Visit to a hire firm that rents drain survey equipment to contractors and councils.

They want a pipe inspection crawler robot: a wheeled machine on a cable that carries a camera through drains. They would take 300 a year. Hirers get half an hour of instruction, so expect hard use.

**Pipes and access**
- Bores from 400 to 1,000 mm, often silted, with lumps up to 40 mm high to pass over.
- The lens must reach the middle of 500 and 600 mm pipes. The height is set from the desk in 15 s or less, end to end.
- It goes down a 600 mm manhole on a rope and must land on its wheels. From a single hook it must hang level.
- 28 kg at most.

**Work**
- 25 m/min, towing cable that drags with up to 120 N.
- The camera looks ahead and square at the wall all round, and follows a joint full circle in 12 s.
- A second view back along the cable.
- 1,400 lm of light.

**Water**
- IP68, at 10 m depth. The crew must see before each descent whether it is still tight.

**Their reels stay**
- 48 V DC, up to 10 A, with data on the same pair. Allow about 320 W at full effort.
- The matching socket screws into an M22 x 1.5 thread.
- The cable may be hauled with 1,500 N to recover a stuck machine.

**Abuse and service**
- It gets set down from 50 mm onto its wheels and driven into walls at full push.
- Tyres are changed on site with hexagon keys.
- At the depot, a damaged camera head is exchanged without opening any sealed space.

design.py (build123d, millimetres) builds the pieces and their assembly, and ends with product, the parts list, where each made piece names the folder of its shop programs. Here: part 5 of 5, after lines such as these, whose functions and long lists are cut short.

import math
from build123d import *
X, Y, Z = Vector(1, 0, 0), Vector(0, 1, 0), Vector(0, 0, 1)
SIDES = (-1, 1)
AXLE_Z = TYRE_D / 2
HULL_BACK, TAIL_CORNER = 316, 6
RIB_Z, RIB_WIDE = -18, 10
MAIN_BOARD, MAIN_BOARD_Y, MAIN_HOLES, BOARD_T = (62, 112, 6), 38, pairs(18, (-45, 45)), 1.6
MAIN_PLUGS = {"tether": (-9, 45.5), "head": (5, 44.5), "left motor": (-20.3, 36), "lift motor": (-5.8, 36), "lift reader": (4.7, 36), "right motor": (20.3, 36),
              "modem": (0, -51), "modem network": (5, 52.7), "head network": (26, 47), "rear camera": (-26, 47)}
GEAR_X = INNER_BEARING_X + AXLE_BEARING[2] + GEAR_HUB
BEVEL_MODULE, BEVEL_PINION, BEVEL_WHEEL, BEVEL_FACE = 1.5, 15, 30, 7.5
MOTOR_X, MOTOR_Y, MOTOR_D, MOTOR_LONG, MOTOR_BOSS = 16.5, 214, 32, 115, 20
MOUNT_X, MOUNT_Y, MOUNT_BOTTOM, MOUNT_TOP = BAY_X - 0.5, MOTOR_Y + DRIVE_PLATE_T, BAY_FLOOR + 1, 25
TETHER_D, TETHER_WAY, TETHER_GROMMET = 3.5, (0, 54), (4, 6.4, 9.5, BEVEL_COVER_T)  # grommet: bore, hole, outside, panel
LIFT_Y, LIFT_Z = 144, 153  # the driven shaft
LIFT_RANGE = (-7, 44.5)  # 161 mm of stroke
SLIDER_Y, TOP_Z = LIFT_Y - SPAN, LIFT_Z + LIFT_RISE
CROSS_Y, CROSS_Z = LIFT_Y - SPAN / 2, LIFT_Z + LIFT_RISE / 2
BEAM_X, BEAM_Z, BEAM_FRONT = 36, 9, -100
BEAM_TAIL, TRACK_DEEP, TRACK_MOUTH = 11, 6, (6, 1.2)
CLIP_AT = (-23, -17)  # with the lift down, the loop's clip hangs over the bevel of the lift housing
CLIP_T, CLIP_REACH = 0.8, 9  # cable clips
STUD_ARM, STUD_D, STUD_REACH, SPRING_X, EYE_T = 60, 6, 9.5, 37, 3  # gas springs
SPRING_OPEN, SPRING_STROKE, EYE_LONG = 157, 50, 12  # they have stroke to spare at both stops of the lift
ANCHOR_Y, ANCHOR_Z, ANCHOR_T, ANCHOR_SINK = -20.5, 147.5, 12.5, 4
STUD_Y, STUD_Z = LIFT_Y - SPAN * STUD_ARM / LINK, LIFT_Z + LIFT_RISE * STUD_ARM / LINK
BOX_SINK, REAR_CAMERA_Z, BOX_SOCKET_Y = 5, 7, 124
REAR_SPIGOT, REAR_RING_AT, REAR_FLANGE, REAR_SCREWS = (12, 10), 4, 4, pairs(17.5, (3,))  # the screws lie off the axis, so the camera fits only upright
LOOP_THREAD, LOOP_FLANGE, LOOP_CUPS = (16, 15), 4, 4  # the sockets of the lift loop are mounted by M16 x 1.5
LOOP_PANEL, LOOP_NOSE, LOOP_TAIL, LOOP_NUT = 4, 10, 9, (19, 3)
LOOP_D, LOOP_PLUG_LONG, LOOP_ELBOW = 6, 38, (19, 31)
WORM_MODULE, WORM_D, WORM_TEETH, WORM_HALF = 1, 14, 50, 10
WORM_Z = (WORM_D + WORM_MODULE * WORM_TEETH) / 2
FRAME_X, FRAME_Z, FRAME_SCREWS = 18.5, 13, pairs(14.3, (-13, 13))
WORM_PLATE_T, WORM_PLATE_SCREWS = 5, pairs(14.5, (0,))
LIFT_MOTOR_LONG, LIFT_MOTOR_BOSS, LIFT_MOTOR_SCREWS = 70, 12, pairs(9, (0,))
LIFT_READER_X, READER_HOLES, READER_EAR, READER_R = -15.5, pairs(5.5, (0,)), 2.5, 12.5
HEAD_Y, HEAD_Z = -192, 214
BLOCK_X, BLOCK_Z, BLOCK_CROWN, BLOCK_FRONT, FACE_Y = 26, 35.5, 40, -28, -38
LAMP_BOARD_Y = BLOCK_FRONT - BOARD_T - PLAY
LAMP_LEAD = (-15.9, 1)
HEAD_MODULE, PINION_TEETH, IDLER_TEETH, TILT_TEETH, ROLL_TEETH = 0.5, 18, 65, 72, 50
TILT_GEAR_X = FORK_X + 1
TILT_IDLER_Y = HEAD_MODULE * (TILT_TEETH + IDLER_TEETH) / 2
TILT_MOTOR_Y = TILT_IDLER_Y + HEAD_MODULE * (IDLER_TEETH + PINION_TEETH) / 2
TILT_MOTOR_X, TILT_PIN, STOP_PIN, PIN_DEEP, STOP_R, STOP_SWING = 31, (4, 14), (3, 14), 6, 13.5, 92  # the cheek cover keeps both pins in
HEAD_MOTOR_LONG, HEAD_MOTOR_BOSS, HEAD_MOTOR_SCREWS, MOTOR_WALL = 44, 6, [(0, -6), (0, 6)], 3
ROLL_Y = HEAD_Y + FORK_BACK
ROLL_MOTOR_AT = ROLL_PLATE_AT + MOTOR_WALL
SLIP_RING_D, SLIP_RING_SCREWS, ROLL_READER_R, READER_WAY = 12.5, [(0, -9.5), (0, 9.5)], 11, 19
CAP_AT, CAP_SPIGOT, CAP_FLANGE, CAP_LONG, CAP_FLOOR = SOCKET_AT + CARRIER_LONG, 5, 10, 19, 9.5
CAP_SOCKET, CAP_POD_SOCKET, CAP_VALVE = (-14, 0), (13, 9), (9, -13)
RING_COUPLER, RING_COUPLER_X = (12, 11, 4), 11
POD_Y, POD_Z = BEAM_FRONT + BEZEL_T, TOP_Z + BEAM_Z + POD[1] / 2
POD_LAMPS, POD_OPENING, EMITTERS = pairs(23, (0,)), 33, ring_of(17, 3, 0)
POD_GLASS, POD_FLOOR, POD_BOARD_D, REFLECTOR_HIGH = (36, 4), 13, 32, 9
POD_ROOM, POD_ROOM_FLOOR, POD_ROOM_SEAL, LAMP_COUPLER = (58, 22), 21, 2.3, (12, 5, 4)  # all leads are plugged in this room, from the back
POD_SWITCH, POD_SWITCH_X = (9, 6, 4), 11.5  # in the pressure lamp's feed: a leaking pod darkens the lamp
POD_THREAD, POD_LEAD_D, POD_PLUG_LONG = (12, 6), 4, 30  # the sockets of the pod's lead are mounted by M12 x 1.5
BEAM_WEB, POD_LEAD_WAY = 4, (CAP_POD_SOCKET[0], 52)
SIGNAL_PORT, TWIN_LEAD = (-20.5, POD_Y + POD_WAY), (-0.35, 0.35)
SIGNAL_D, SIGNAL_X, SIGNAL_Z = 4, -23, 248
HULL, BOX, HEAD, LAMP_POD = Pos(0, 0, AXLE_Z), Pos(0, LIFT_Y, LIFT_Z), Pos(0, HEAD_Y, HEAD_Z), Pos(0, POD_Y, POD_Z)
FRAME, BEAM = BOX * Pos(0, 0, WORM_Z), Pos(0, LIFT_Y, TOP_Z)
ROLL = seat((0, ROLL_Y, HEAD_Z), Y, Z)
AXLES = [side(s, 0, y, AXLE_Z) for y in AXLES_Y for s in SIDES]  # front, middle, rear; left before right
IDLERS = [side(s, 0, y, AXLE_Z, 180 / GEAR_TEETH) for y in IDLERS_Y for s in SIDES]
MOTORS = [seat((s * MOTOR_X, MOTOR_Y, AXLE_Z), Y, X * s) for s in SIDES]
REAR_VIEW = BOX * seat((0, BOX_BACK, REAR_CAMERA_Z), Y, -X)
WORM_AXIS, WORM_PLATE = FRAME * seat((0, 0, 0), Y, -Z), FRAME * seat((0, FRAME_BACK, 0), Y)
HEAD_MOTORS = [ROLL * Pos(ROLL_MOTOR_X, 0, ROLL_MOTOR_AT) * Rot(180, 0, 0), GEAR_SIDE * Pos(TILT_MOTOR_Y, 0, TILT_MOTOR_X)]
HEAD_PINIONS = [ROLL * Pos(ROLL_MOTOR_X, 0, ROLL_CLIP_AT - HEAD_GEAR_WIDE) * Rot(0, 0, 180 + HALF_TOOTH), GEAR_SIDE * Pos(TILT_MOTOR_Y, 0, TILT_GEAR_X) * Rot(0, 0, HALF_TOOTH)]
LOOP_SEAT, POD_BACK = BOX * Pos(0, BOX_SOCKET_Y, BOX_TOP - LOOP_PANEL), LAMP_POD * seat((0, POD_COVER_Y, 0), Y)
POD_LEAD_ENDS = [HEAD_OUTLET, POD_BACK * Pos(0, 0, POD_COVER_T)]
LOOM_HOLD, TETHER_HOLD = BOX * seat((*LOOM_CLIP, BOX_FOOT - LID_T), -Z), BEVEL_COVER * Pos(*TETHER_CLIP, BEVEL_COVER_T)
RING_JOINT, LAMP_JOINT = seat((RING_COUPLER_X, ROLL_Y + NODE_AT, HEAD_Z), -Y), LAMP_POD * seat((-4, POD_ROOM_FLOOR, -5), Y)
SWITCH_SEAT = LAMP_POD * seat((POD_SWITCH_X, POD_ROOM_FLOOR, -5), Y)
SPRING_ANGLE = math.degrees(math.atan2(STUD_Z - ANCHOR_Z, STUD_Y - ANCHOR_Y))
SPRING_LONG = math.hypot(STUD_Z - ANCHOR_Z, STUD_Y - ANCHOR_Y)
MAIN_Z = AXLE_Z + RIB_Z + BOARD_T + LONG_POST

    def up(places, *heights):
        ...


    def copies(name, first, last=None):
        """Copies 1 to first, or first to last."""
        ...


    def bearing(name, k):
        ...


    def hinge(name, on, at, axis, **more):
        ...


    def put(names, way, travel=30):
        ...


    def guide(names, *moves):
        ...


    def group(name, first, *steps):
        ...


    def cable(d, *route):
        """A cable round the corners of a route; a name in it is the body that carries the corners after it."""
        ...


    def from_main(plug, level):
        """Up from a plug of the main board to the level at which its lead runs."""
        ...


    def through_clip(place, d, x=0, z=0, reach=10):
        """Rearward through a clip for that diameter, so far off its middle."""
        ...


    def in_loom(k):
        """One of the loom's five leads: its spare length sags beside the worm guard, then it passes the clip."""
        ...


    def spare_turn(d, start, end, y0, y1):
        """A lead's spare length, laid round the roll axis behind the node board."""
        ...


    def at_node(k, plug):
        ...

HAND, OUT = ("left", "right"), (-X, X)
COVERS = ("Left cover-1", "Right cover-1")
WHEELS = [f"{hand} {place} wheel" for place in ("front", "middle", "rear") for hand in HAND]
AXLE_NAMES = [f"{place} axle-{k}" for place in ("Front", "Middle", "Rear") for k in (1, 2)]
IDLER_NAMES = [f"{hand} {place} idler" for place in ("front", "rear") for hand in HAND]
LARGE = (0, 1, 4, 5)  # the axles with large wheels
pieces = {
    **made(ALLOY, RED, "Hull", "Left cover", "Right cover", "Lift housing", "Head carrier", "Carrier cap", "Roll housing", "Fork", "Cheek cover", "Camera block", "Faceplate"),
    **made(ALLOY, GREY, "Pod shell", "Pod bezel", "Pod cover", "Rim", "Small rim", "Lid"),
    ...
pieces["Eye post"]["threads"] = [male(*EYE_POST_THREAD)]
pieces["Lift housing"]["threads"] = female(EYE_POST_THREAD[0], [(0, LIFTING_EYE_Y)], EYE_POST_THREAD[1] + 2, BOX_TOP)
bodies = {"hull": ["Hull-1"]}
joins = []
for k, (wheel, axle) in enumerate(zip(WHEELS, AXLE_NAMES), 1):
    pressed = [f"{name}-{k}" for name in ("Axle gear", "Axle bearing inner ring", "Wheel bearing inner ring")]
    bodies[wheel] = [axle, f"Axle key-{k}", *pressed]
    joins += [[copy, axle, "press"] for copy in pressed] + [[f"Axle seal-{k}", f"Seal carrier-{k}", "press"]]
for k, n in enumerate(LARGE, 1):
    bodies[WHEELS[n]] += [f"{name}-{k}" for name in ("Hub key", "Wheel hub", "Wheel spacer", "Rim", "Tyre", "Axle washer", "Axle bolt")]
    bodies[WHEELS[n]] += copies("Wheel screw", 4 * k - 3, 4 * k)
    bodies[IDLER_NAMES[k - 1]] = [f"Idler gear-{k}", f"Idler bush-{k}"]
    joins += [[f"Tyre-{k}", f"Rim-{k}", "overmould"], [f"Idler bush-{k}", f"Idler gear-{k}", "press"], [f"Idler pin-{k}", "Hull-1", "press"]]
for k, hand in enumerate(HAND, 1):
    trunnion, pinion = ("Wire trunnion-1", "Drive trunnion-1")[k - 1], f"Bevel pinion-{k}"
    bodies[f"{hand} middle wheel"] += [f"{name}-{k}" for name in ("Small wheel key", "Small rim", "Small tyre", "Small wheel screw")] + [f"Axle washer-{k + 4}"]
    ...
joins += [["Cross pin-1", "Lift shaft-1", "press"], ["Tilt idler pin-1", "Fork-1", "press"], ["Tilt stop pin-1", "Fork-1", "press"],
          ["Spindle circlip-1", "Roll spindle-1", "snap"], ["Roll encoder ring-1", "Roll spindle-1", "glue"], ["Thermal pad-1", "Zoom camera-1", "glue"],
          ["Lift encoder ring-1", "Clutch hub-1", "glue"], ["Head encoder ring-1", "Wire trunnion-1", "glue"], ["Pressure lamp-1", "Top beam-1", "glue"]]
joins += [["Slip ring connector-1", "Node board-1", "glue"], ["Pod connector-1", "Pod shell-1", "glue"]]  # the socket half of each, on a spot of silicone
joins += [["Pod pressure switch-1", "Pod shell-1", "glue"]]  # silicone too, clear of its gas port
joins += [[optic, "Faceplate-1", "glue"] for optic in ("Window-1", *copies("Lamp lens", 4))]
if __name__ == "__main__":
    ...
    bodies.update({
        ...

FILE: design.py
        "carrier": ["Top beam-1", "Head carrier-1", "Roll housing-1", "Cable clip-1", "Clip screw-1", "Pressure lamp-1", "Fill valve-2", *copies("Socket O-ring", 2),
                    "Carrier cap-1", "Head socket-1", "Straight loop plug-1", "Fill valve-3", "Slip ring connector-1", *copies("Valve seal", 2, 3), *copies("Guide pin", 4),
                    "Roll seal-1", "Outer spacer-1", "Bearing retainer-1", "Roll motor plate-1", "Slip ring stator-1", "Head motor-1", "Encoder reader-2", "Node board-1",
                    "Lead sleeve-1", "Pod shell-1", "Pod bezel-1", "Port O-ring-1", "Beam grommet-1", *copies("Beam screw", 6), *copies("Socket screw", 4),
                    "Pod cover-1", "Pod cover O-ring-1", "Pod connector-1", "Pod pressure switch-1", *copies("Pod cover screw", 4), *copies("Pod lead socket", 2), *copies("Pod lead plug", 2), *copies("Pivot bush", 3, 4),
                    *copies("Short standoff", 4), *copies("Long standoff", 5, 6), *copies("Board screw", 7, 10), *copies("Reader screw", 3, 4),
                    *copies("Pod board screw", 6), *[copy for name in ("Roll bearing outer ring", "Slip ring screw", "Head motor screw", "Bezel screw", "Pod lamp board",
                                                                       "Reflector", "Pod O-ring", "Pod glass", "Pod plug") for copy in copies(name, 2)]],
        "roll pinion": ["Head motor shaft-1", "Head pinion-1", "Pinion set screw-1"],
        "head roll": ["Fork-1", "Roll spindle-1", "Spindle O-ring-1", "Inner spacer-1", "Roll key-1", "Roll gear-1", "Spindle circlip-1", "Roll encoder ring-1", "Slip ring rotor-1",
                      "Head motor-2", "Node board-2", "Encoder reader-3", "Tilt idler pin-1", "Tilt stop pin-1", *copies("Spindle screw", 4), *copies("Head motor screw", 3, 4),
                      *copies("Board screw", 5, 6), *copies("Reader screw", 5, 6), *copies("Cheek screw", 16),
                      *[copy for name in ("Roll bearing inner ring", "Board spacer", "Cheek cover", "Cheek O-ring", "Tilt seal", "Tilt bearing outer ring") for copy in copies(name, 2)]],
        "tilt pinion": ["Head motor shaft-2", "Head pinion-2", "Pinion set screw-2"],
        "tilt idler": ["Tilt idler-1"],
        "head tilt": ["Camera block-1", "Wire trunnion-1", "Drive trunnion-1", "Tilt gear-1", "Head encoder ring-1", "Camera bracket-1", "Zoom camera-1", "Thermal pad-1", "Faceplate-1",
                      "Faceplate O-ring-1", "Window-1", "Window O-ring-1", "Head lamp board-1", *copies("Tilt bearing inner ring", 2), *copies("Set screw", 2, 4),
                      *copies("Camera screw", 8), *copies("Faceplate screw", 4), *copies("Lamp lens", 4), *copies("Lens O-ring", 4), *copies("Laser", 2),
                      *copies("Trunnion O-ring", 2), "Lead sleeve-2"],
    })

    SPRING_WAY = Y.rotate(Axis.X, SPRING_ANGLE)
    joints = [
        *[hinge(name, "hull", (place * Pos(0, 0, GEAR_X)).position, X) for name, place in zip(WHEELS + IDLER_NAMES, AXLES + IDLERS)],
        *[hinge(f"{hand} motor", "hull", place.position, Y) for hand, place in zip(HAND, MOTORS)],
        hinge("lift", "hull", BOX.position, -X, range=LIFT_RANGE),
        hinge("worm", "hull", FRAME.position, Y),
        hinge("inner links", "lift", (0, CROSS_Y, CROSS_Z), X, range=[2 * a for a in LIFT_RANGE]),
        hinge("carrier", "inner links", BEAM.position, -X, range=LIFT_RANGE),
        *[hinge(f"{hand} spring tube", "hull", (s * SPRING_X, ANCHOR_Y, ANCHOR_Z), X, range=[-4, 10]) for hand, s in zip(HAND, SIDES)],
        *[{"name": f"{hand} spring rod", "type": "slide", "on": f"{hand} spring tube", "moves": f"{hand} spring rod", "at": (s * SPRING_X, STUD_Y, STUD_Z), "axis": SPRING_WAY,
           "range": [SPRING_OPEN - SPRING_STROKE - SPRING_LONG, SPRING_OPEN - SPRING_LONG]} for hand, s in zip(HAND, SIDES)],
        hinge("head roll", "carrier", ROLL.position, Y),
        hinge("roll pinion", "carrier", HEAD_MOTORS[0].position, Y),
        hinge("head tilt", "head roll", HEAD.position, -X, range=[-90, 90]),  # the stop pin meets its slot 3 degrees further on
        hinge("tilt idler", "head roll", (TILT_GEAR_X, HEAD_Y + TILT_IDLER_Y, HEAD_Z), -X),
        hinge("tilt pinion", "head roll", HEAD_MOTORS[1].position, -X),
    ]

    couples = [{"follows": "worm", "drive": "lift", "ratio": -WORM_TEETH, "between": ["Worm-1", "Worm wheel-1"]},
               {"follows": "roll pinion", "drive": "head roll", "ratio": -ROLL_TEETH / PINION_TEETH, "between": ["Head pinion-1", "Roll gear-1"]},
               {"follows": "tilt idler", "drive": "head tilt", "ratio": -TILT_TEETH / IDLER_TEETH, "between": ["Tilt idler-1", "Tilt gear-1"]},
               {"follows": "tilt pinion", "drive": "tilt idler", "ratio": -IDLER_TEETH / PINION_TEETH, "between": ["Head pinion-2", "Tilt idler-1"]}]
    for k, (hand, s) in enumerate(zip(HAND, SIDES)):
        train = [(WHEELS[k + 4], f"Axle gear-{k + 5}"), (IDLER_NAMES[k + 2], f"Idler gear-{k + 3}"), (WHEELS[k + 2], f"Axle gear-{k + 3}"),
                 (IDLER_NAMES[k], f"Idler gear-{k + 1}"), (WHEELS[k], f"Axle gear-{k + 1}")]
        couples.append({"follows": f"{hand} motor", "drive": train[0][0], "ratio": s * BEVEL_WHEEL / BEVEL_PINION, "between": [f"Bevel pinion-{k + 1}", f"Bevel wheel-{k + 1}"]})
        couples += [{"follows": b[0], "drive": a[0], "ratio": -1, "between": [b[1], a[1]]} for a, b in zip(train, train[1:])]

    # Leads are threaded and plugged before the cover over them goes on; the order does not list them
    # Service: the head comes off sealed and filled, after its two plugs and four beam screws. With the lift at its top the gas springs are almost open: freed by their stud screws,
    # they swing up off the lid screws, and the anchor, arm and lid screws free lid and lift as one. The loom lets the lid rise 80 mm, and all its leads unplug from above.
    order = [{"put": ["Hull-1"]}]
    for k, axle in enumerate(AXLE_NAMES, 1):
        out = OUT[(k - 1) % 2]
        order += [group(f"axle {k}", axle, put(f"Axle key-{k}", Y), put(f"Axle gear-{k}", -out, 45), put(bearing("Axle", k), -out), put(bearing("Wheel", k), out, 60)),
                  put(f"@axle {k}", out, 50)]
    for k in range(1, 5):
        out = OUT[(k - 1) % 2]
        order += [put(f"Idler pin-{k}", out), group(f"idler {k}", f"Idler gear-{k}", put(f"Idler bush-{k}", out)), put(f"@idler {k}", out)]
    for k, out in enumerate(OUT, 1):
        order += [put(f"Cover O-ring-{k}", out, 70), put(COVERS[k - 1], out, 70), put(copies("Cover screw", 12 * k - 11, 12 * k), out)]
    for k in range(1, 7):
        out = OUT[(k - 1) % 2]
        order += [put(f"Carrier O-ring-{k}", out, 60),
                  group(f"seals {k}", f"Seal carrier-{k}", put(f"Axle gas seal-{k}", -out), put(f"Axle seal-{k}", out), put(f"Hub wiper-{k}", out), put(f"Axle shim-{k}", -out)),
                  put(f"@seals {k}", out, 60), put(copies("Carrier screw", 4 * k - 3, 4 * k), out)]
    # Wheel drives and electronics
    for k, out in enumerate(OUT, 1):
        order += [guide(f"Hub key-{k + 4}", Y * 3.5, out * -3, Z * 50), guide(f"Bevel wheel-{k}", out * -28, Z * 70), guide(f"Axle circlip-{k}", out * -15, Z * 60),
                  group(f"motor {k}", [f"Drive motor-{k}", f"Drive motor shaft-{k}"], put(f"Pinion key-{k}", -out)),
                  group(f"pinion {k}", f"Bevel pinion-{k}", put(bearing("Pinion", k), -Y), put(bearing("Tail", k), -Y))]
    order += [
        group("motors", "Drive motor plate-1", put("@motor 1", -Y), put("@motor 2", -Y), put(copies("Drive motor screw", 8), Y, 50)),
        group("drive unit", "Motor mount-1", put(copies("Mount dowel", 2), -Y), put("@pinion 1", Y, 50), put("@pinion 2", Y, 50),
              put(copies("Pinion washer", 2), Y), put(copies("Pinion screw", 2), Y), put("@motors", -Y), put(copies("Drive plate screw", 3), -Y, 130)),
        guide("@drive unit", Y * -10, Z * 70), put(copies("Mount screw", 3), Z, 80),
        put("Modem-1", Z, 70), put(copies("Long standoff", 4), Z, 70), put("Main board-1", Z, 40), put(copies("Board screw", 4), Z, 45),
        put(["Tether socket-1", "Valve seal-1", "Valve seal-4", *copies("Strain eye", 2)], Y), put(["Fill valve-1", "Relief valve-1"], Y),
        group("bevel cover", "Bevel cover-1", put("Tether grommet-1", Z)), put("@bevel cover", Z), put("Tether lead clip-1", Z), put(copies("Bevel cover screw", 3), Z),
        # Lift gearbox and lid
        group("worm", "Worm-1", put(bearing("Worm", 1), -Y), put(bearing("Worm", 2), Y)),
        group("lift motor", "Lift motor plate-1", put(["Lift motor-1", "Lift motor shaft-1"], Y), put(copies("Lift motor screw", 2), -Y)),
        group("worm drive", "Worm frame-1", put("@worm", Y, 65), put("Worm shim-1", Y), put("@lift motor", Y), put(copies("Plate screw", 2), Y, 90), put("Set screw-1", -Z),
              put("Encoder reader-1", -Z), put(copies("Reader screw", 2), -Z)),
        group("clutch", "Clutch hub-1", put("Lift encoder ring-1", -X), *[put(name, X) for name in ("Worm wheel-1", "Clutch plate-1", "Clutch spring-1", "Clutch nut-1")]),
        group("rear camera", "Rear camera-1", put("Rear camera seal-1", -Y)),
        group("lift gearbox", "Lift housing-1", put("@worm drive", -Z, 65), put(copies("Bonded seal", 4), Z), put(copies("Frame screw", 4), Z),
              guide("Lift shaft bush-1", X * 15, Z * -30), guide("Lift shaft bush-2", X * -15, Z * -30),
              put("@clutch", -Z, 45), put("Lift shaft-1", X, 100), put("Cross pin-1", -Z, 40),
              *[put(f"{name}-{k}", out) for k, out in enumerate(OUT, 1) for name in ("Lift gas seal", "Gland washer", "Lift shaft seal")],
              put("Loop socket-1", -Z, 80), put("Loop socket nut-1", Z), put("@rear camera", Y), put(copies("Rear camera screw", 2), Y), put("Eye post-1", Z), put("Lifting eye-1", Z)),
        group("deck", "Lid-1", put("Lift housing O-ring-1", Z), put("@lift gearbox", Z), put(copies("Deck screw", 8), -Z),
              put("Worm guard-1", -Z, 50), put("Loom clip-1", -Z), put([*copies("Worm guard screw", 2), "Loom clip screw-1"], -Z)),
        put("Lid O-ring-1", Z), put("@deck", Z), put(copies("Lid screw", 18), Z, 80),
        put("Spring anchor-1", Z), put(copies("Anchor screw", 2), Z), put("Anchor pin-1", X, 85),
        # Camera head
        group("faceplate", "Faceplate-1", put(["Window O-ring-1", *copies("Lens O-ring", 4)], Y), put(["Window-1", *copies("Lamp lens", 4)], Y),
              put(copies("Laser", 2), -Y), put("Head lamp board-1", Y), put(copies("Camera screw", 7, 8), Y)),
        group("zoom", "Zoom camera-1", put("Thermal pad-1", Y), put("Camera bracket-1", -Y), put(copies("Camera screw", 5, 6), -Y)),
        group("roll housing", "Roll housing-1", put(copies("Guide pin", 2), Y), put("Roll seal-1", -Y)),
        group("roll drive", "Roll motor plate-1", put(["Head motor-1", "Head motor shaft-1"], Y), put(copies("Head motor screw", 2), -Y), put("Head pinion-1", -Y),
              put("Pinion set screw-1", Plane(HEAD_PINIONS[0]).x_dir), put(["Slip ring stator-1", "Slip ring rotor-1"], Y, 60), put(copies("Slip ring screw", 2), Y, 50),
              put("Encoder reader-2", -Y), put(copies("Reader screw", 3, 4), -Y), put("Lead sleeve-1", Y)),
        group("roll node", "Node board-1", put("Slip ring connector-1", -Y)),
        group("wire trunnion", "Wire trunnion-1", put(bearing("Tilt", 1), X), put("Trunnion O-ring-1", X)),
        group("drive trunnion", "Drive trunnion-1", put(bearing("Tilt", 2), -X), put("Trunnion O-ring-2", -X)),
        group("carrier", "Head carrier-1", put(copies("Guide pin", 3, 4), Z)),
        group("cap", "Carrier cap-1", put(["Head socket-1", "Pod lead socket-1", "Valve seal-3"], Y), put("Fill valve-3", Y), put("Socket O-ring-2", -Y)),
        group("head", "Fork-1", put(["Tilt idler pin-1", "Tilt stop pin-1"], X), put("Tilt seal-1", -X), put("Tilt seal-2", X),
              put("Camera block-1", -Y, 70), put("@wire trunnion", -X), put("@drive trunnion", X), put(copies("Set screw", 2, 3), -Y),
              put("@zoom", -Y, 60), put(copies("Camera screw", 4), -Y), put("Lead sleeve-2", -Y),
              put("Faceplate O-ring-1", -Y), put("@faceplate", -Y), put(copies("Faceplate screw", 4), -Y),
              put(["Head motor-2", "Head motor shaft-2"], -X, 90), put(copies("Head motor screw", 3, 4), X), put("Head pinion-2", X),
              put("Pinion set screw-2", Plane(HEAD_PINIONS[1]).x_dir), put("Tilt gear-1", X), put("Set screw-4", -Y, 40), put("Tilt idler-1", X),
              put("Head encoder ring-1", -X), put("Encoder reader-3", -X), put(copies("Reader screw", 5, 6), -X),
              put(copies("Board spacer", 2), -X), put("Node board-2", -X), put(copies("Board screw", 5, 6), -X),
              put("Spindle O-ring-1", Y), put("Roll spindle-1", Y), put(copies("Spindle screw", 4), Y, 55), put("@roll housing", Y, 50),
              put(bearing("Roll", 1), Y, 50), put(["Inner spacer-1", "Outer spacer-1"], Y, 40), put(bearing("Roll", 2), Y, 40),  # pressed by their inner rings
              put("Bearing retainer-1", Y), put(copies("Short standoff", 4), Y),
              guide("Roll key-1", Z * 3, Y * 25), put("Roll gear-1", Y), put("Spindle circlip-1", Y), put("Roll encoder ring-1", Y), put("@roll drive", Y),
              put([*copies("Long standoff", 5, 6), *copies("Board screw", 9, 10)], Y, 60), put("@roll node", Y), put(copies("Board screw", 7, 8), Y),
              *[step for k, out in enumerate(OUT, 1) for step in (put(f"Cheek O-ring-{k}", out), put(f"Cheek cover-{k}", out), put(copies("Cheek screw", 8 * k - 7, 8 * k), out))],
              # The cap's three leads are led through the carrier and plugged in the open; carrier and cap then slide home
              put("Socket O-ring-1", Y, 60), put("@carrier", Y, 60), put("@cap", Y), put(copies("Socket screw", 4), Y, 90)),
        # Pod and beam. The pressure lamp's leads are drawn up through the open port, and get their plug's housing in the pod's room; the cover goes on last.
        group("pod", "Pod shell-1", put(copies("Pod lamp board", 2), -Y), put(copies("Pod board screw", 6), -Y), put(copies("Reflector", 2), -Y), put(copies("Pod O-ring", 2), -Y),
              put(copies("Pod glass", 2), -Y), put("Pod bezel-1", -Y), put(copies("Bezel screw", 2), -Y), put("Pod plug-1", -X), put("Pod plug-2", X),
              put("Valve seal-2", Z), put("Fill valve-2", Z)),
        group("pod cover", "Pod cover-1", put("Pod lead socket-2", Y)),
        group("top", "Top beam-1", put("Pivot bush-3", -X), put("Pivot bush-4", X), put("Top rod-1", X, 95), put("Pressure lamp-1", -Y), put("Port O-ring-1", Z),
              put("@pod", Z), put(copies("Beam screw", 5, 6), -Z), put(["Pod connector-1", "Pod pressure switch-1", "Pod cover O-ring-1"], Y), put("@pod cover", Y), put(copies("Pod cover screw", 4), Y),
              put("Pod lead plug-2", Y), put("Beam grommet-1", Z), put("Cable clip-1", -Z), put("Clip screw-1", -Z)),
    ]
    # Scissor: one link at a time, each with one fit to find. The gas springs hang on their anchor pin until the lift stands at its top.
    for k, out in enumerate(OUT, 1):
        order += [group(f"spring {k}", [f"Gas spring tube-{k}", f"Gas spring rod-{k}"], put(f"Spring stud-{k}", out), put(f"Stud clip-{k}", Z, 15)),
                  put(f"@spring {k}", out), put(f"Stud clip-{k + 2}", Z, 15),
                  group(f"foot {k}", f"Inner link-{k}", put(f"Foot pin-{k}", -out), put(f"Pivot bush-{k}", out), put(f"Slide roller-{k}", out),
                        put(f"{HAND[k - 1].title()} rail-1", out), put(f"End washer-{k + 2}", out), put(f"Stud clip-{k + 4}", Z, 15)),
                  put(f"@foot {k}", Z), put(f"Guard arm-{k}", Z), put(copies("Arm screw", 8)[k - 1::2], Z), put(f"Rail screw-{k}", -Z),
                  group(f"crank {k}", f"Outer link-{k}", put(f"Slider pin-{k}", -out), put(f"Link screw-{k}", out), put(f"Slide roller-{k + 2}", -out)),
                  put(f"Shaft sleeve-{k}", out), put(f"@crank {k}", out), put(f"End washer-{k}", out), put(f"End screw-{k}", out),
                  put(f"Pivot pin-{k}", -out), put(f"Centre pivot screw-{k}", out)]
    order += [guide("@top", Y * 24, Z * 90), *[put([f"Link screw-{k + 2}", f"Stud screw-{k}"], out) for k, out in enumerate(OUT, 1)],
              guide("@head", Z * -13, Y * -130), put(copies("Beam screw", 4), Z, 90),
              guide("Straight loop plug-1", Y * 12, Z * -46, Y * -300), guide("Pod lead plug-1", Y * 12, Z * -55, Y * -300),
              put("Angled loop plug-1", Z), put("Guard bow-1", Z, 10), put(copies("Bow screw", 4), Z)]
    # Wheels
    for k, out in enumerate(OUT, 1):
        order += [put(f"Small wheel key-{k}", Y, 10), group(f"small wheel {k}", f"Small rim-{k}", put(f"Small tyre-{k}", out)), put(f"@small wheel {k}", out),
                  put(f"Axle washer-{k + 4}", out), put(f"Small wheel screw-{k}", out)]
    for k in range(1, 5):
        out = OUT[(k - 1) % 2]
        order += [put(f"Hub key-{k}", Y, 10), put(f"Wheel hub-{k}", out, 45), put(f"Wheel spacer-{k}", out), group(f"wheel {k}", f"Rim-{k}", put(f"Tyre-{k}", out, 40)),
                  put(f"@wheel {k}", out), put(copies("Wheel screw", 4 * k - 3, 4 * k), out, 65), put(f"Axle washer-{k}", out), put(f"Axle bolt-{k}", out, 55)]

    RISER_Y, CUPS_Z, ELBOW_Z = LOOP_SEAT.position.Y, LOOP_SEAT.position.Z - LOOP_TAIL - LOOP_CUPS, LOOP_SEAT.position.Z + LOOP_NOSE + LOOP_ELBOW[0]
    GROMMET_Y, MOTOR_LEAD_Y, READER_Z = MOUNT_Y + TETHER_WAY[1], MOTOR_Y - MOTOR_LONG + 6, LIFT_Z + WORM_Z - FRAME_Z - 1.5
    CLIP_X, CLIP_Y, CLIP_Z = CLIP_AT[0] - CLIP_REACH, LIFT_Y + CLIP_AT[1], TOP_Z - BEAM_Z - LOOP_D / 2 - CLIP_T
    CAP_Y, TURN_Y, TURN_R = ROLL_Y + CAP_AT + CAP_LONG, 192, 21
    CAP_CUPS_Y = CAP_Y - LOOP_THREAD[1] - LOOP_CUPS
    OUTLET_CUPS, POD_CUPS = (place.position for place in up(POD_LEAD_ENDS, -POD_THREAD[1] - LOOP_CUPS))
    POD_LEAD = [place.position for place in up(POD_LEAD_ENDS, LOOP_FLANGE + POD_PLUG_LONG)]
    RING_ENDS, LAMP_ENDS, SWITCH_ENDS = ([(place * Pos(s * size[0] / 2, 0, size[2] / 2)).position for s in SIDES]
                                         for place, size in ((RING_JOINT, RING_COUPLER), (LAMP_JOINT, LAMP_COUPLER), (SWITCH_SEAT, POD_SWITCH)))
    MODEM_Z, MODEM_FRONT, MODEM_BACK, GAP_Y = AXLE_Z + RIB_Z + 8, MAIN_BOARD_Y - 35, MAIN_BOARD_Y + 35, 97.5
    PLUG_Y, PLUG_X, OVER_X = at_node(0, "in").Y, at_node(1, "in").X, -43.8
    STATOR_Y, ROTOR_Y, ROOM_Y, ROOF_Z = ROLL_Y + ROLL_MOTOR_AT + 15, ROLL_Y + ROLL_MOTOR_AT - 10, HEAD_Y + TILT_MOTOR_Y, HEAD_Z + 22

    # Rails: 48 V 10 A from the reel, which limits at 14 A and whose stop button cuts all drives. The crawler takes 4.6 A, and 6.7 A with every drive at its peak; 7 A fuse at the inlet.
    #   12 V 4.5 A from the main board's converter (2 A fuse ahead of it). 3.3 V from a regulator on the main board and on each node board.
    # Wheel motors (48 V, 1.8 A each, 2.7 A at 15 N m; a 3.15 A fuse each) and their encoders (3.3 V, 20 mA): MOSFET bridges and counters of the main board, a six-core lead each.
    #   At standstill the bridges hold both motors in place by their encoders.
    #   Each bridge has a polymer capacitor of its own; with the one at the inlet they bear 3.9 A of ripple, against 2.7 A at the peak.
    # Lift motor (12 V, 0.8 A when the clutch slips): DRV8871 on the main board. Lift encoder: its own three-core lead. The worm locks, so there is no brake.
    # Modem (12 V, 0.25 A), with inclinometer and the hull's pressure sensor: a five-core lead, whose tap on the 48 V line is fused at 0.5 A, and one for its two network ports.
    # Rear camera (12 V, 0.17 A): supply and network from the main board. It shares a 1 A fuse with the modem.
    # Lift loop, plugged at both ends: two feeds of 12 V 1.3 A, each on two pins and fused at 2 A, with RS-485 and network. On each board a TVS array clamps the RS-485 pair at its plug.
    # Node board 1, on the first feed: roll motor (12 V, 0.25 A, DRV8871), roll encoder, the head's pressure sensor and, through the pod's lead, pod lamps
    #   (0.75 A on a 1.25 A fuse, six LEDs, about 900 lm) and the pressure lamp,
    #   which it feeds while hull and head both hold their pressure. The pod's own switch lies in that feed.
    # Slip ring: the second feed on two pairs of ways, RS-485 from node board 1 on two ways, network on four.
    # Node board 2: tilt motor (12 V, 0.25 A, DRV8871), tilt encoder and, through the left trunnion, the camera (0.35 A on a 0.75 A fuse of its own),
    #   and lasers and lamps (0.7 A, and 0.8 at 0 C, on a 1.25 A fuse; four LEDs held at 0.5 A, about 800 lm, dimmed by the operator and as the block warms).
    cables = [
        cable(TETHER_D, *from_main("tether", 131), (-18, 115, 130), (-18, 180, 128), *through_clip(TETHER_HOLD, TETHER_D),
              (0, GROMMET_Y, 147), (0, GROMMET_Y, AXLE_Z), (0, HULL_BACK - 12, AXLE_Z)),
        *[cable(3, *from_main(f"{hand} motor", 125), (s * MOTOR_X, MOTOR_LEAD_Y, 125), (s * MOTOR_X, MOTOR_LEAD_Y, AXLE_Z + MOTOR_D / 2 - 1)) for hand, s in zip(HAND, SIDES)],
        cable(2.2, *from_main("modem", 127), (-14, -20, 127), (-14, -20, MODEM_Z), (-10, MODEM_FRONT, MODEM_Z)),
        cable(1.5, "hull", *[(MAIN_PLUGS["modem network"][0], y, z) for y, z in ((MAIN_BOARD_Y + MAIN_PLUGS["modem network"][1], MAIN_Z + 3), (GAP_Y, MAIN_Z + 3), (GAP_Y, MODEM_Z), (MODEM_BACK, MODEM_Z))]),
        cable(2.5, *from_main("lift motor", 133), (4, 104, 134), *in_loom(1), (13, 235, 152), (0, 259, 158), (0, 259, LIFT_Z + WORM_Z),
              (WORM_PLATE * Pos(0, 0, WORM_PLATE_T + LIFT_MOTOR_LONG)).position),
        cable(2, *from_main("lift reader", 130), (3, 104, 130.5), *in_loom(2), (6, 230, 146), (LIFT_READER_X, 230, 155), (LIFT_READER_X, 230, READER_Z),
              (LIFT_READER_X, LIFT_Y + 8, READER_Z)),
        cable(3, *from_main("head", 126), (10, 108, 129), *in_loom(4), (13, 240, 138), (1.6, RISER_Y, 163), (1.6, RISER_Y, CUPS_Z)),
        cable(2.5, *from_main("head network", 129), *in_loom(0), (15, 240, 146), (-1.6, RISER_Y - 2, 171), (-1.6, RISER_Y - 2, CUPS_Z)),
        cable(2.5, *from_main("rear camera", 120), (-2, 97, 120), *in_loom(3), (9, 240, 134), (8, 260, 146), (0, 270, LIFT_Z + REAR_CAMERA_Z),
              (REAR_VIEW * Pos(0, 0, -REAR_SPIGOT[1])).position),
        # The lift loop leaves forward. Its slack is one set turn that lies flat over the gearbox, under the level of the beam, and opens as the lift rises.
        {"d": LOOP_D, "finish": "black rubber", "through": [
            ["hull", (0, RISER_Y - LOOP_ELBOW[1], ELBOW_Z), -Y], ["hull", (-12, TURN_Y, ELBOW_Z), -Y], ["hull", (TURN_R - 12, TURN_Y - TURN_R, ELBOW_Z + 1), X],
            ["hull", (2 * TURN_R - 12, TURN_Y, ELBOW_Z + 4), Y], ["hull", (TURN_R - 12, TURN_Y + TURN_R, ELBOW_Z + 7), -X],
            ["carrier", (CLIP_X, LIFT_Y + BEAM_TAIL + 10, CLIP_Z), -Y], ["carrier", (CLIP_X, CLIP_Y - 30, CLIP_Z), -Y],
            ["carrier", (CAP_SOCKET[0], CAP_Y + LOOP_FLANGE + LOOP_PLUG_LONG, HEAD_Z), -Y]]},
        cable(POD_LEAD_D, "carrier", POD_LEAD[0], *[(*POD_LEAD_WAY, end.Z) for end in POD_LEAD], POD_LEAD[1] + Y * 12, POD_LEAD[1]),
        # The cap's three leads are long enough to be plugged with carrier and cap drawn back 50 mm
        cable(1.5, "carrier", (CAP_SOCKET[0] + 2, CAP_CUPS_Y, HEAD_Z), *spare_turn(32, 175, -45, -24, -27), (10.5, PLUG_Y, 198), at_node(0, "in")),
        cable(1.5, "carrier", (CAP_SOCKET[0] - 2, CAP_CUPS_Y, HEAD_Z), *spare_turn(44, 170, 10, -21, -25), (23, RING_ENDS[1].Y, HEAD_Z), RING_ENDS[1]),
        cable(1.2, "carrier", OUTLET_CUPS, *spare_turn(22, 20, -250, -15, -33), (4, -36, ROOF_Z), (4, PLUG_Y, ROOF_Z), at_node(0, "lamps")),
        cable(1.5, "carrier", RING_ENDS[0], (0, RING_ENDS[0].Y, HEAD_Z), (0, STATOR_Y, HEAD_Z - 2)),
        cable(1.2, "carrier", at_node(0, "out"), (-23.5, PLUG_Y, 217.8), (-23.5, -52, 217.8), (-2, -52, HEAD_Z), (-2, STATOR_Y, HEAD_Z)),
        cable(1.2, "carrier", at_node(0, "motor"), (-11, PLUG_Y, 197), (-14, -31, 197), (-7, -31, 197)),
        cable(1, "carrier", at_node(0, "reader"), (-5.6, PLUG_Y, ROOF_Z), (0, -60, HEAD_Z + READER_WAY), (0, -78.5, HEAD_Z + READER_WAY), (0, -78.5, HEAD_Z + ROLL_READER_R + 3)),
        # The pod's socket has a plug for each board and one for the pressure lamp; each lead makes a turn, so the cover comes 30 mm away
        *[cable(1.4, "carrier", POD_CUPS, (-s * 16, -69, POD_Z - 2), (-s * 16, s - 68, POD_Z + 9), (x, s - 68, POD_Z + 3), (x, POD_Y + POD_FLOOR, POD_Z))
          for s, (x, _) in zip(SIDES, POD_LAMPS)],
        *[cable(0.9, "carrier", *[Vector(corner) + (0, a, a) for corner in (POD_CUPS - Z * 1.6, (-14, -67, POD_Z - 1.6), (-14, -62, POD_Z - 9), (20, -62, POD_Z - 8),
                                                                            SWITCH_ENDS[1] + X * 4, SWITCH_ENDS[1])]) for a in TWIN_LEAD],
        *[cable(0.9, "carrier", *[end + (0, a, a) for end in (SWITCH_ENDS[0], LAMP_ENDS[1])]) for a in TWIN_LEAD],
        *[cable(0.9, "carrier", LAMP_ENDS[0] + (0, a, -a), LAMP_ENDS[0] + (-4, a, -a), (SIGNAL_PORT[0] + a, SIGNAL_PORT[1] + a, POD_Z - 4 - a),
                (SIGNAL_PORT[0] - 1 + a, SIGNAL_PORT[1] + a, SIGNAL_Z - a), (SIGNAL_X + a, SIGNAL_PORT[1] - 6, SIGNAL_Z - a), (SIGNAL_X + a, BEAM_FRONT + 9, SIGNAL_Z - a))
          for a in TWIN_LEAD],
        cable(1.5, "head roll", (0, ROTOR_Y, 214.8), (0, -124.7, 214.8), (0, -136, 227.5), (PLUG_X, ROOM_Y, 224.5), at_node(1, "in")),
        cable(1.5, "head roll", (0, ROTOR_Y, 213.2), (0, -124.7, 213.2), (0, -136, 200.5), (OVER_X, ROOM_Y, 200.5), (OVER_X, HEAD_Y, 213), "head tilt", (-14.5, HEAD_Y, 213)),
        cable(1.2, "head roll", at_node(1, "motor"), (PLUG_X, ROOM_Y, 203), (TILT_MOTOR_X - HEAD_MOTOR_LONG, ROOM_Y, 211)),
        cable(1, "head roll", at_node(1, "reader"), (PLUG_X, -178, 208.4), (-37.5, HEAD_Y + 8, 202.5)),
        cable(1.2, "head roll", at_node(1, "out"), (PLUG_X, -160, 193), (OVER_X, -176, 195), (OVER_X, -190.2, 213.2), "head tilt", (-14.5, -190.2, 213.2)),
        cable(1.2, "head roll", at_node(1, "lamps"), (PLUG_X, -176, 218), (OVER_X, -182, 217), (OVER_X, -190.5, 215),
              "head tilt", *[(LAMP_LEAD[0], y, HEAD_Z + LAMP_LEAD[1]) for y in (-190.5, HEAD_Y + LAMP_BOARD_Y + BOARD_T)]),
    ]

    product = {
        "name": "Pipe inspection crawler",
        "yearly": 300,
        "pieces": pieces,
        "bodies": bodies,
        "joins": joins,
        "joints": joints,
        "stops": [{"joint": "lift", "at": end, "between": ["Slide roller-1", "Left rail-1"]} for end in LIFT_RANGE],
        "couples": couples,
        "loops": [{"between": ["hull", "inner links"], "type": "slot", "at": (0, SLIDER_Y, LIFT_Z), "axis": X, "along": Y},
                  {"between": ["carrier", "lift"], "type": "slot", "at": (0, SLIDER_Y, TOP_Z), "axis": X, "along": Y},
                  *[{"between": [f"{hand} spring rod", "lift"], "at": (s * SPRING_X, STUD_Y, STUD_Z), "axis": X} for hand, s in zip(HAND, SIDES)]],
        "drives": [*[{"joint": f"{hand} rear wheel", "by": [f"Drive motor-{k}", f"Drive motor shaft-{k}"], "rated": 10, "peak": 15, "speed": 306} for k, hand in enumerate(HAND, 1)],
                   {"joint": "lift", "by": ["Lift motor-1", "Lift motor shaft-1"], "rated": 14, "peak": 16, "speed": 4.2},  # clutches set this peak and the next two
                   {"joint": "head roll", "by": ["Head motor-1", "Head motor shaft-1"], "rated": 0.6, "peak": 0.75, "speed": 39},
                   {"joint": "head tilt", "by": ["Head motor-2", "Head motor shaft-2"], "rated": 0.8, "peak": 1, "speed": 27}],
        "tools": [{"on": "Faceplate-1", "at": (0, HEAD_Y + FACE_Y, HEAD_Z), "payload_kg": 0}],  # it carries only its own head and pod
        "rolls": {"along": -Y, "wheels": [[WHEELS[n], f"Tyre-{k}"] for k, n in enumerate(LARGE, 1)]},
        "cables": cables,
        "order": order,
        "show": [{"light": True, "seconds": 0.3},
                 {"move": {"roll": 400}, "seconds": 1.4},
                 {"move": {"lift": 40}, "seconds": 1.4},
                 {"move": {"head tilt": 85}, "seconds": 0.7},
                 {"move": {"head roll": 360}, "seconds": 2, "steady": True},
                 {"move": {"head tilt": 0, "lift": 0, "roll": 0}, "seconds": 1.4}],
        "spec": {"grams": 24000, "volts": 48, "watts": 320, "ip": 68,
                 "loads": [*[{"on": eye, "newtons": 750, "way": Y} for eye in copies("Strain eye", 2)],  # the tether's 150 kg
                           {"on": "Lifting eye-1", "newtons": 720, "way": Z},  # three times its weight, on the lowering rope
                           {"on": "Guard bow-1", "newtons": 300, "way": Y},  # the wheels' full thrust
                           {"on": "Guard bow-1", "newtons": 140, "way": -Z}]},
    }
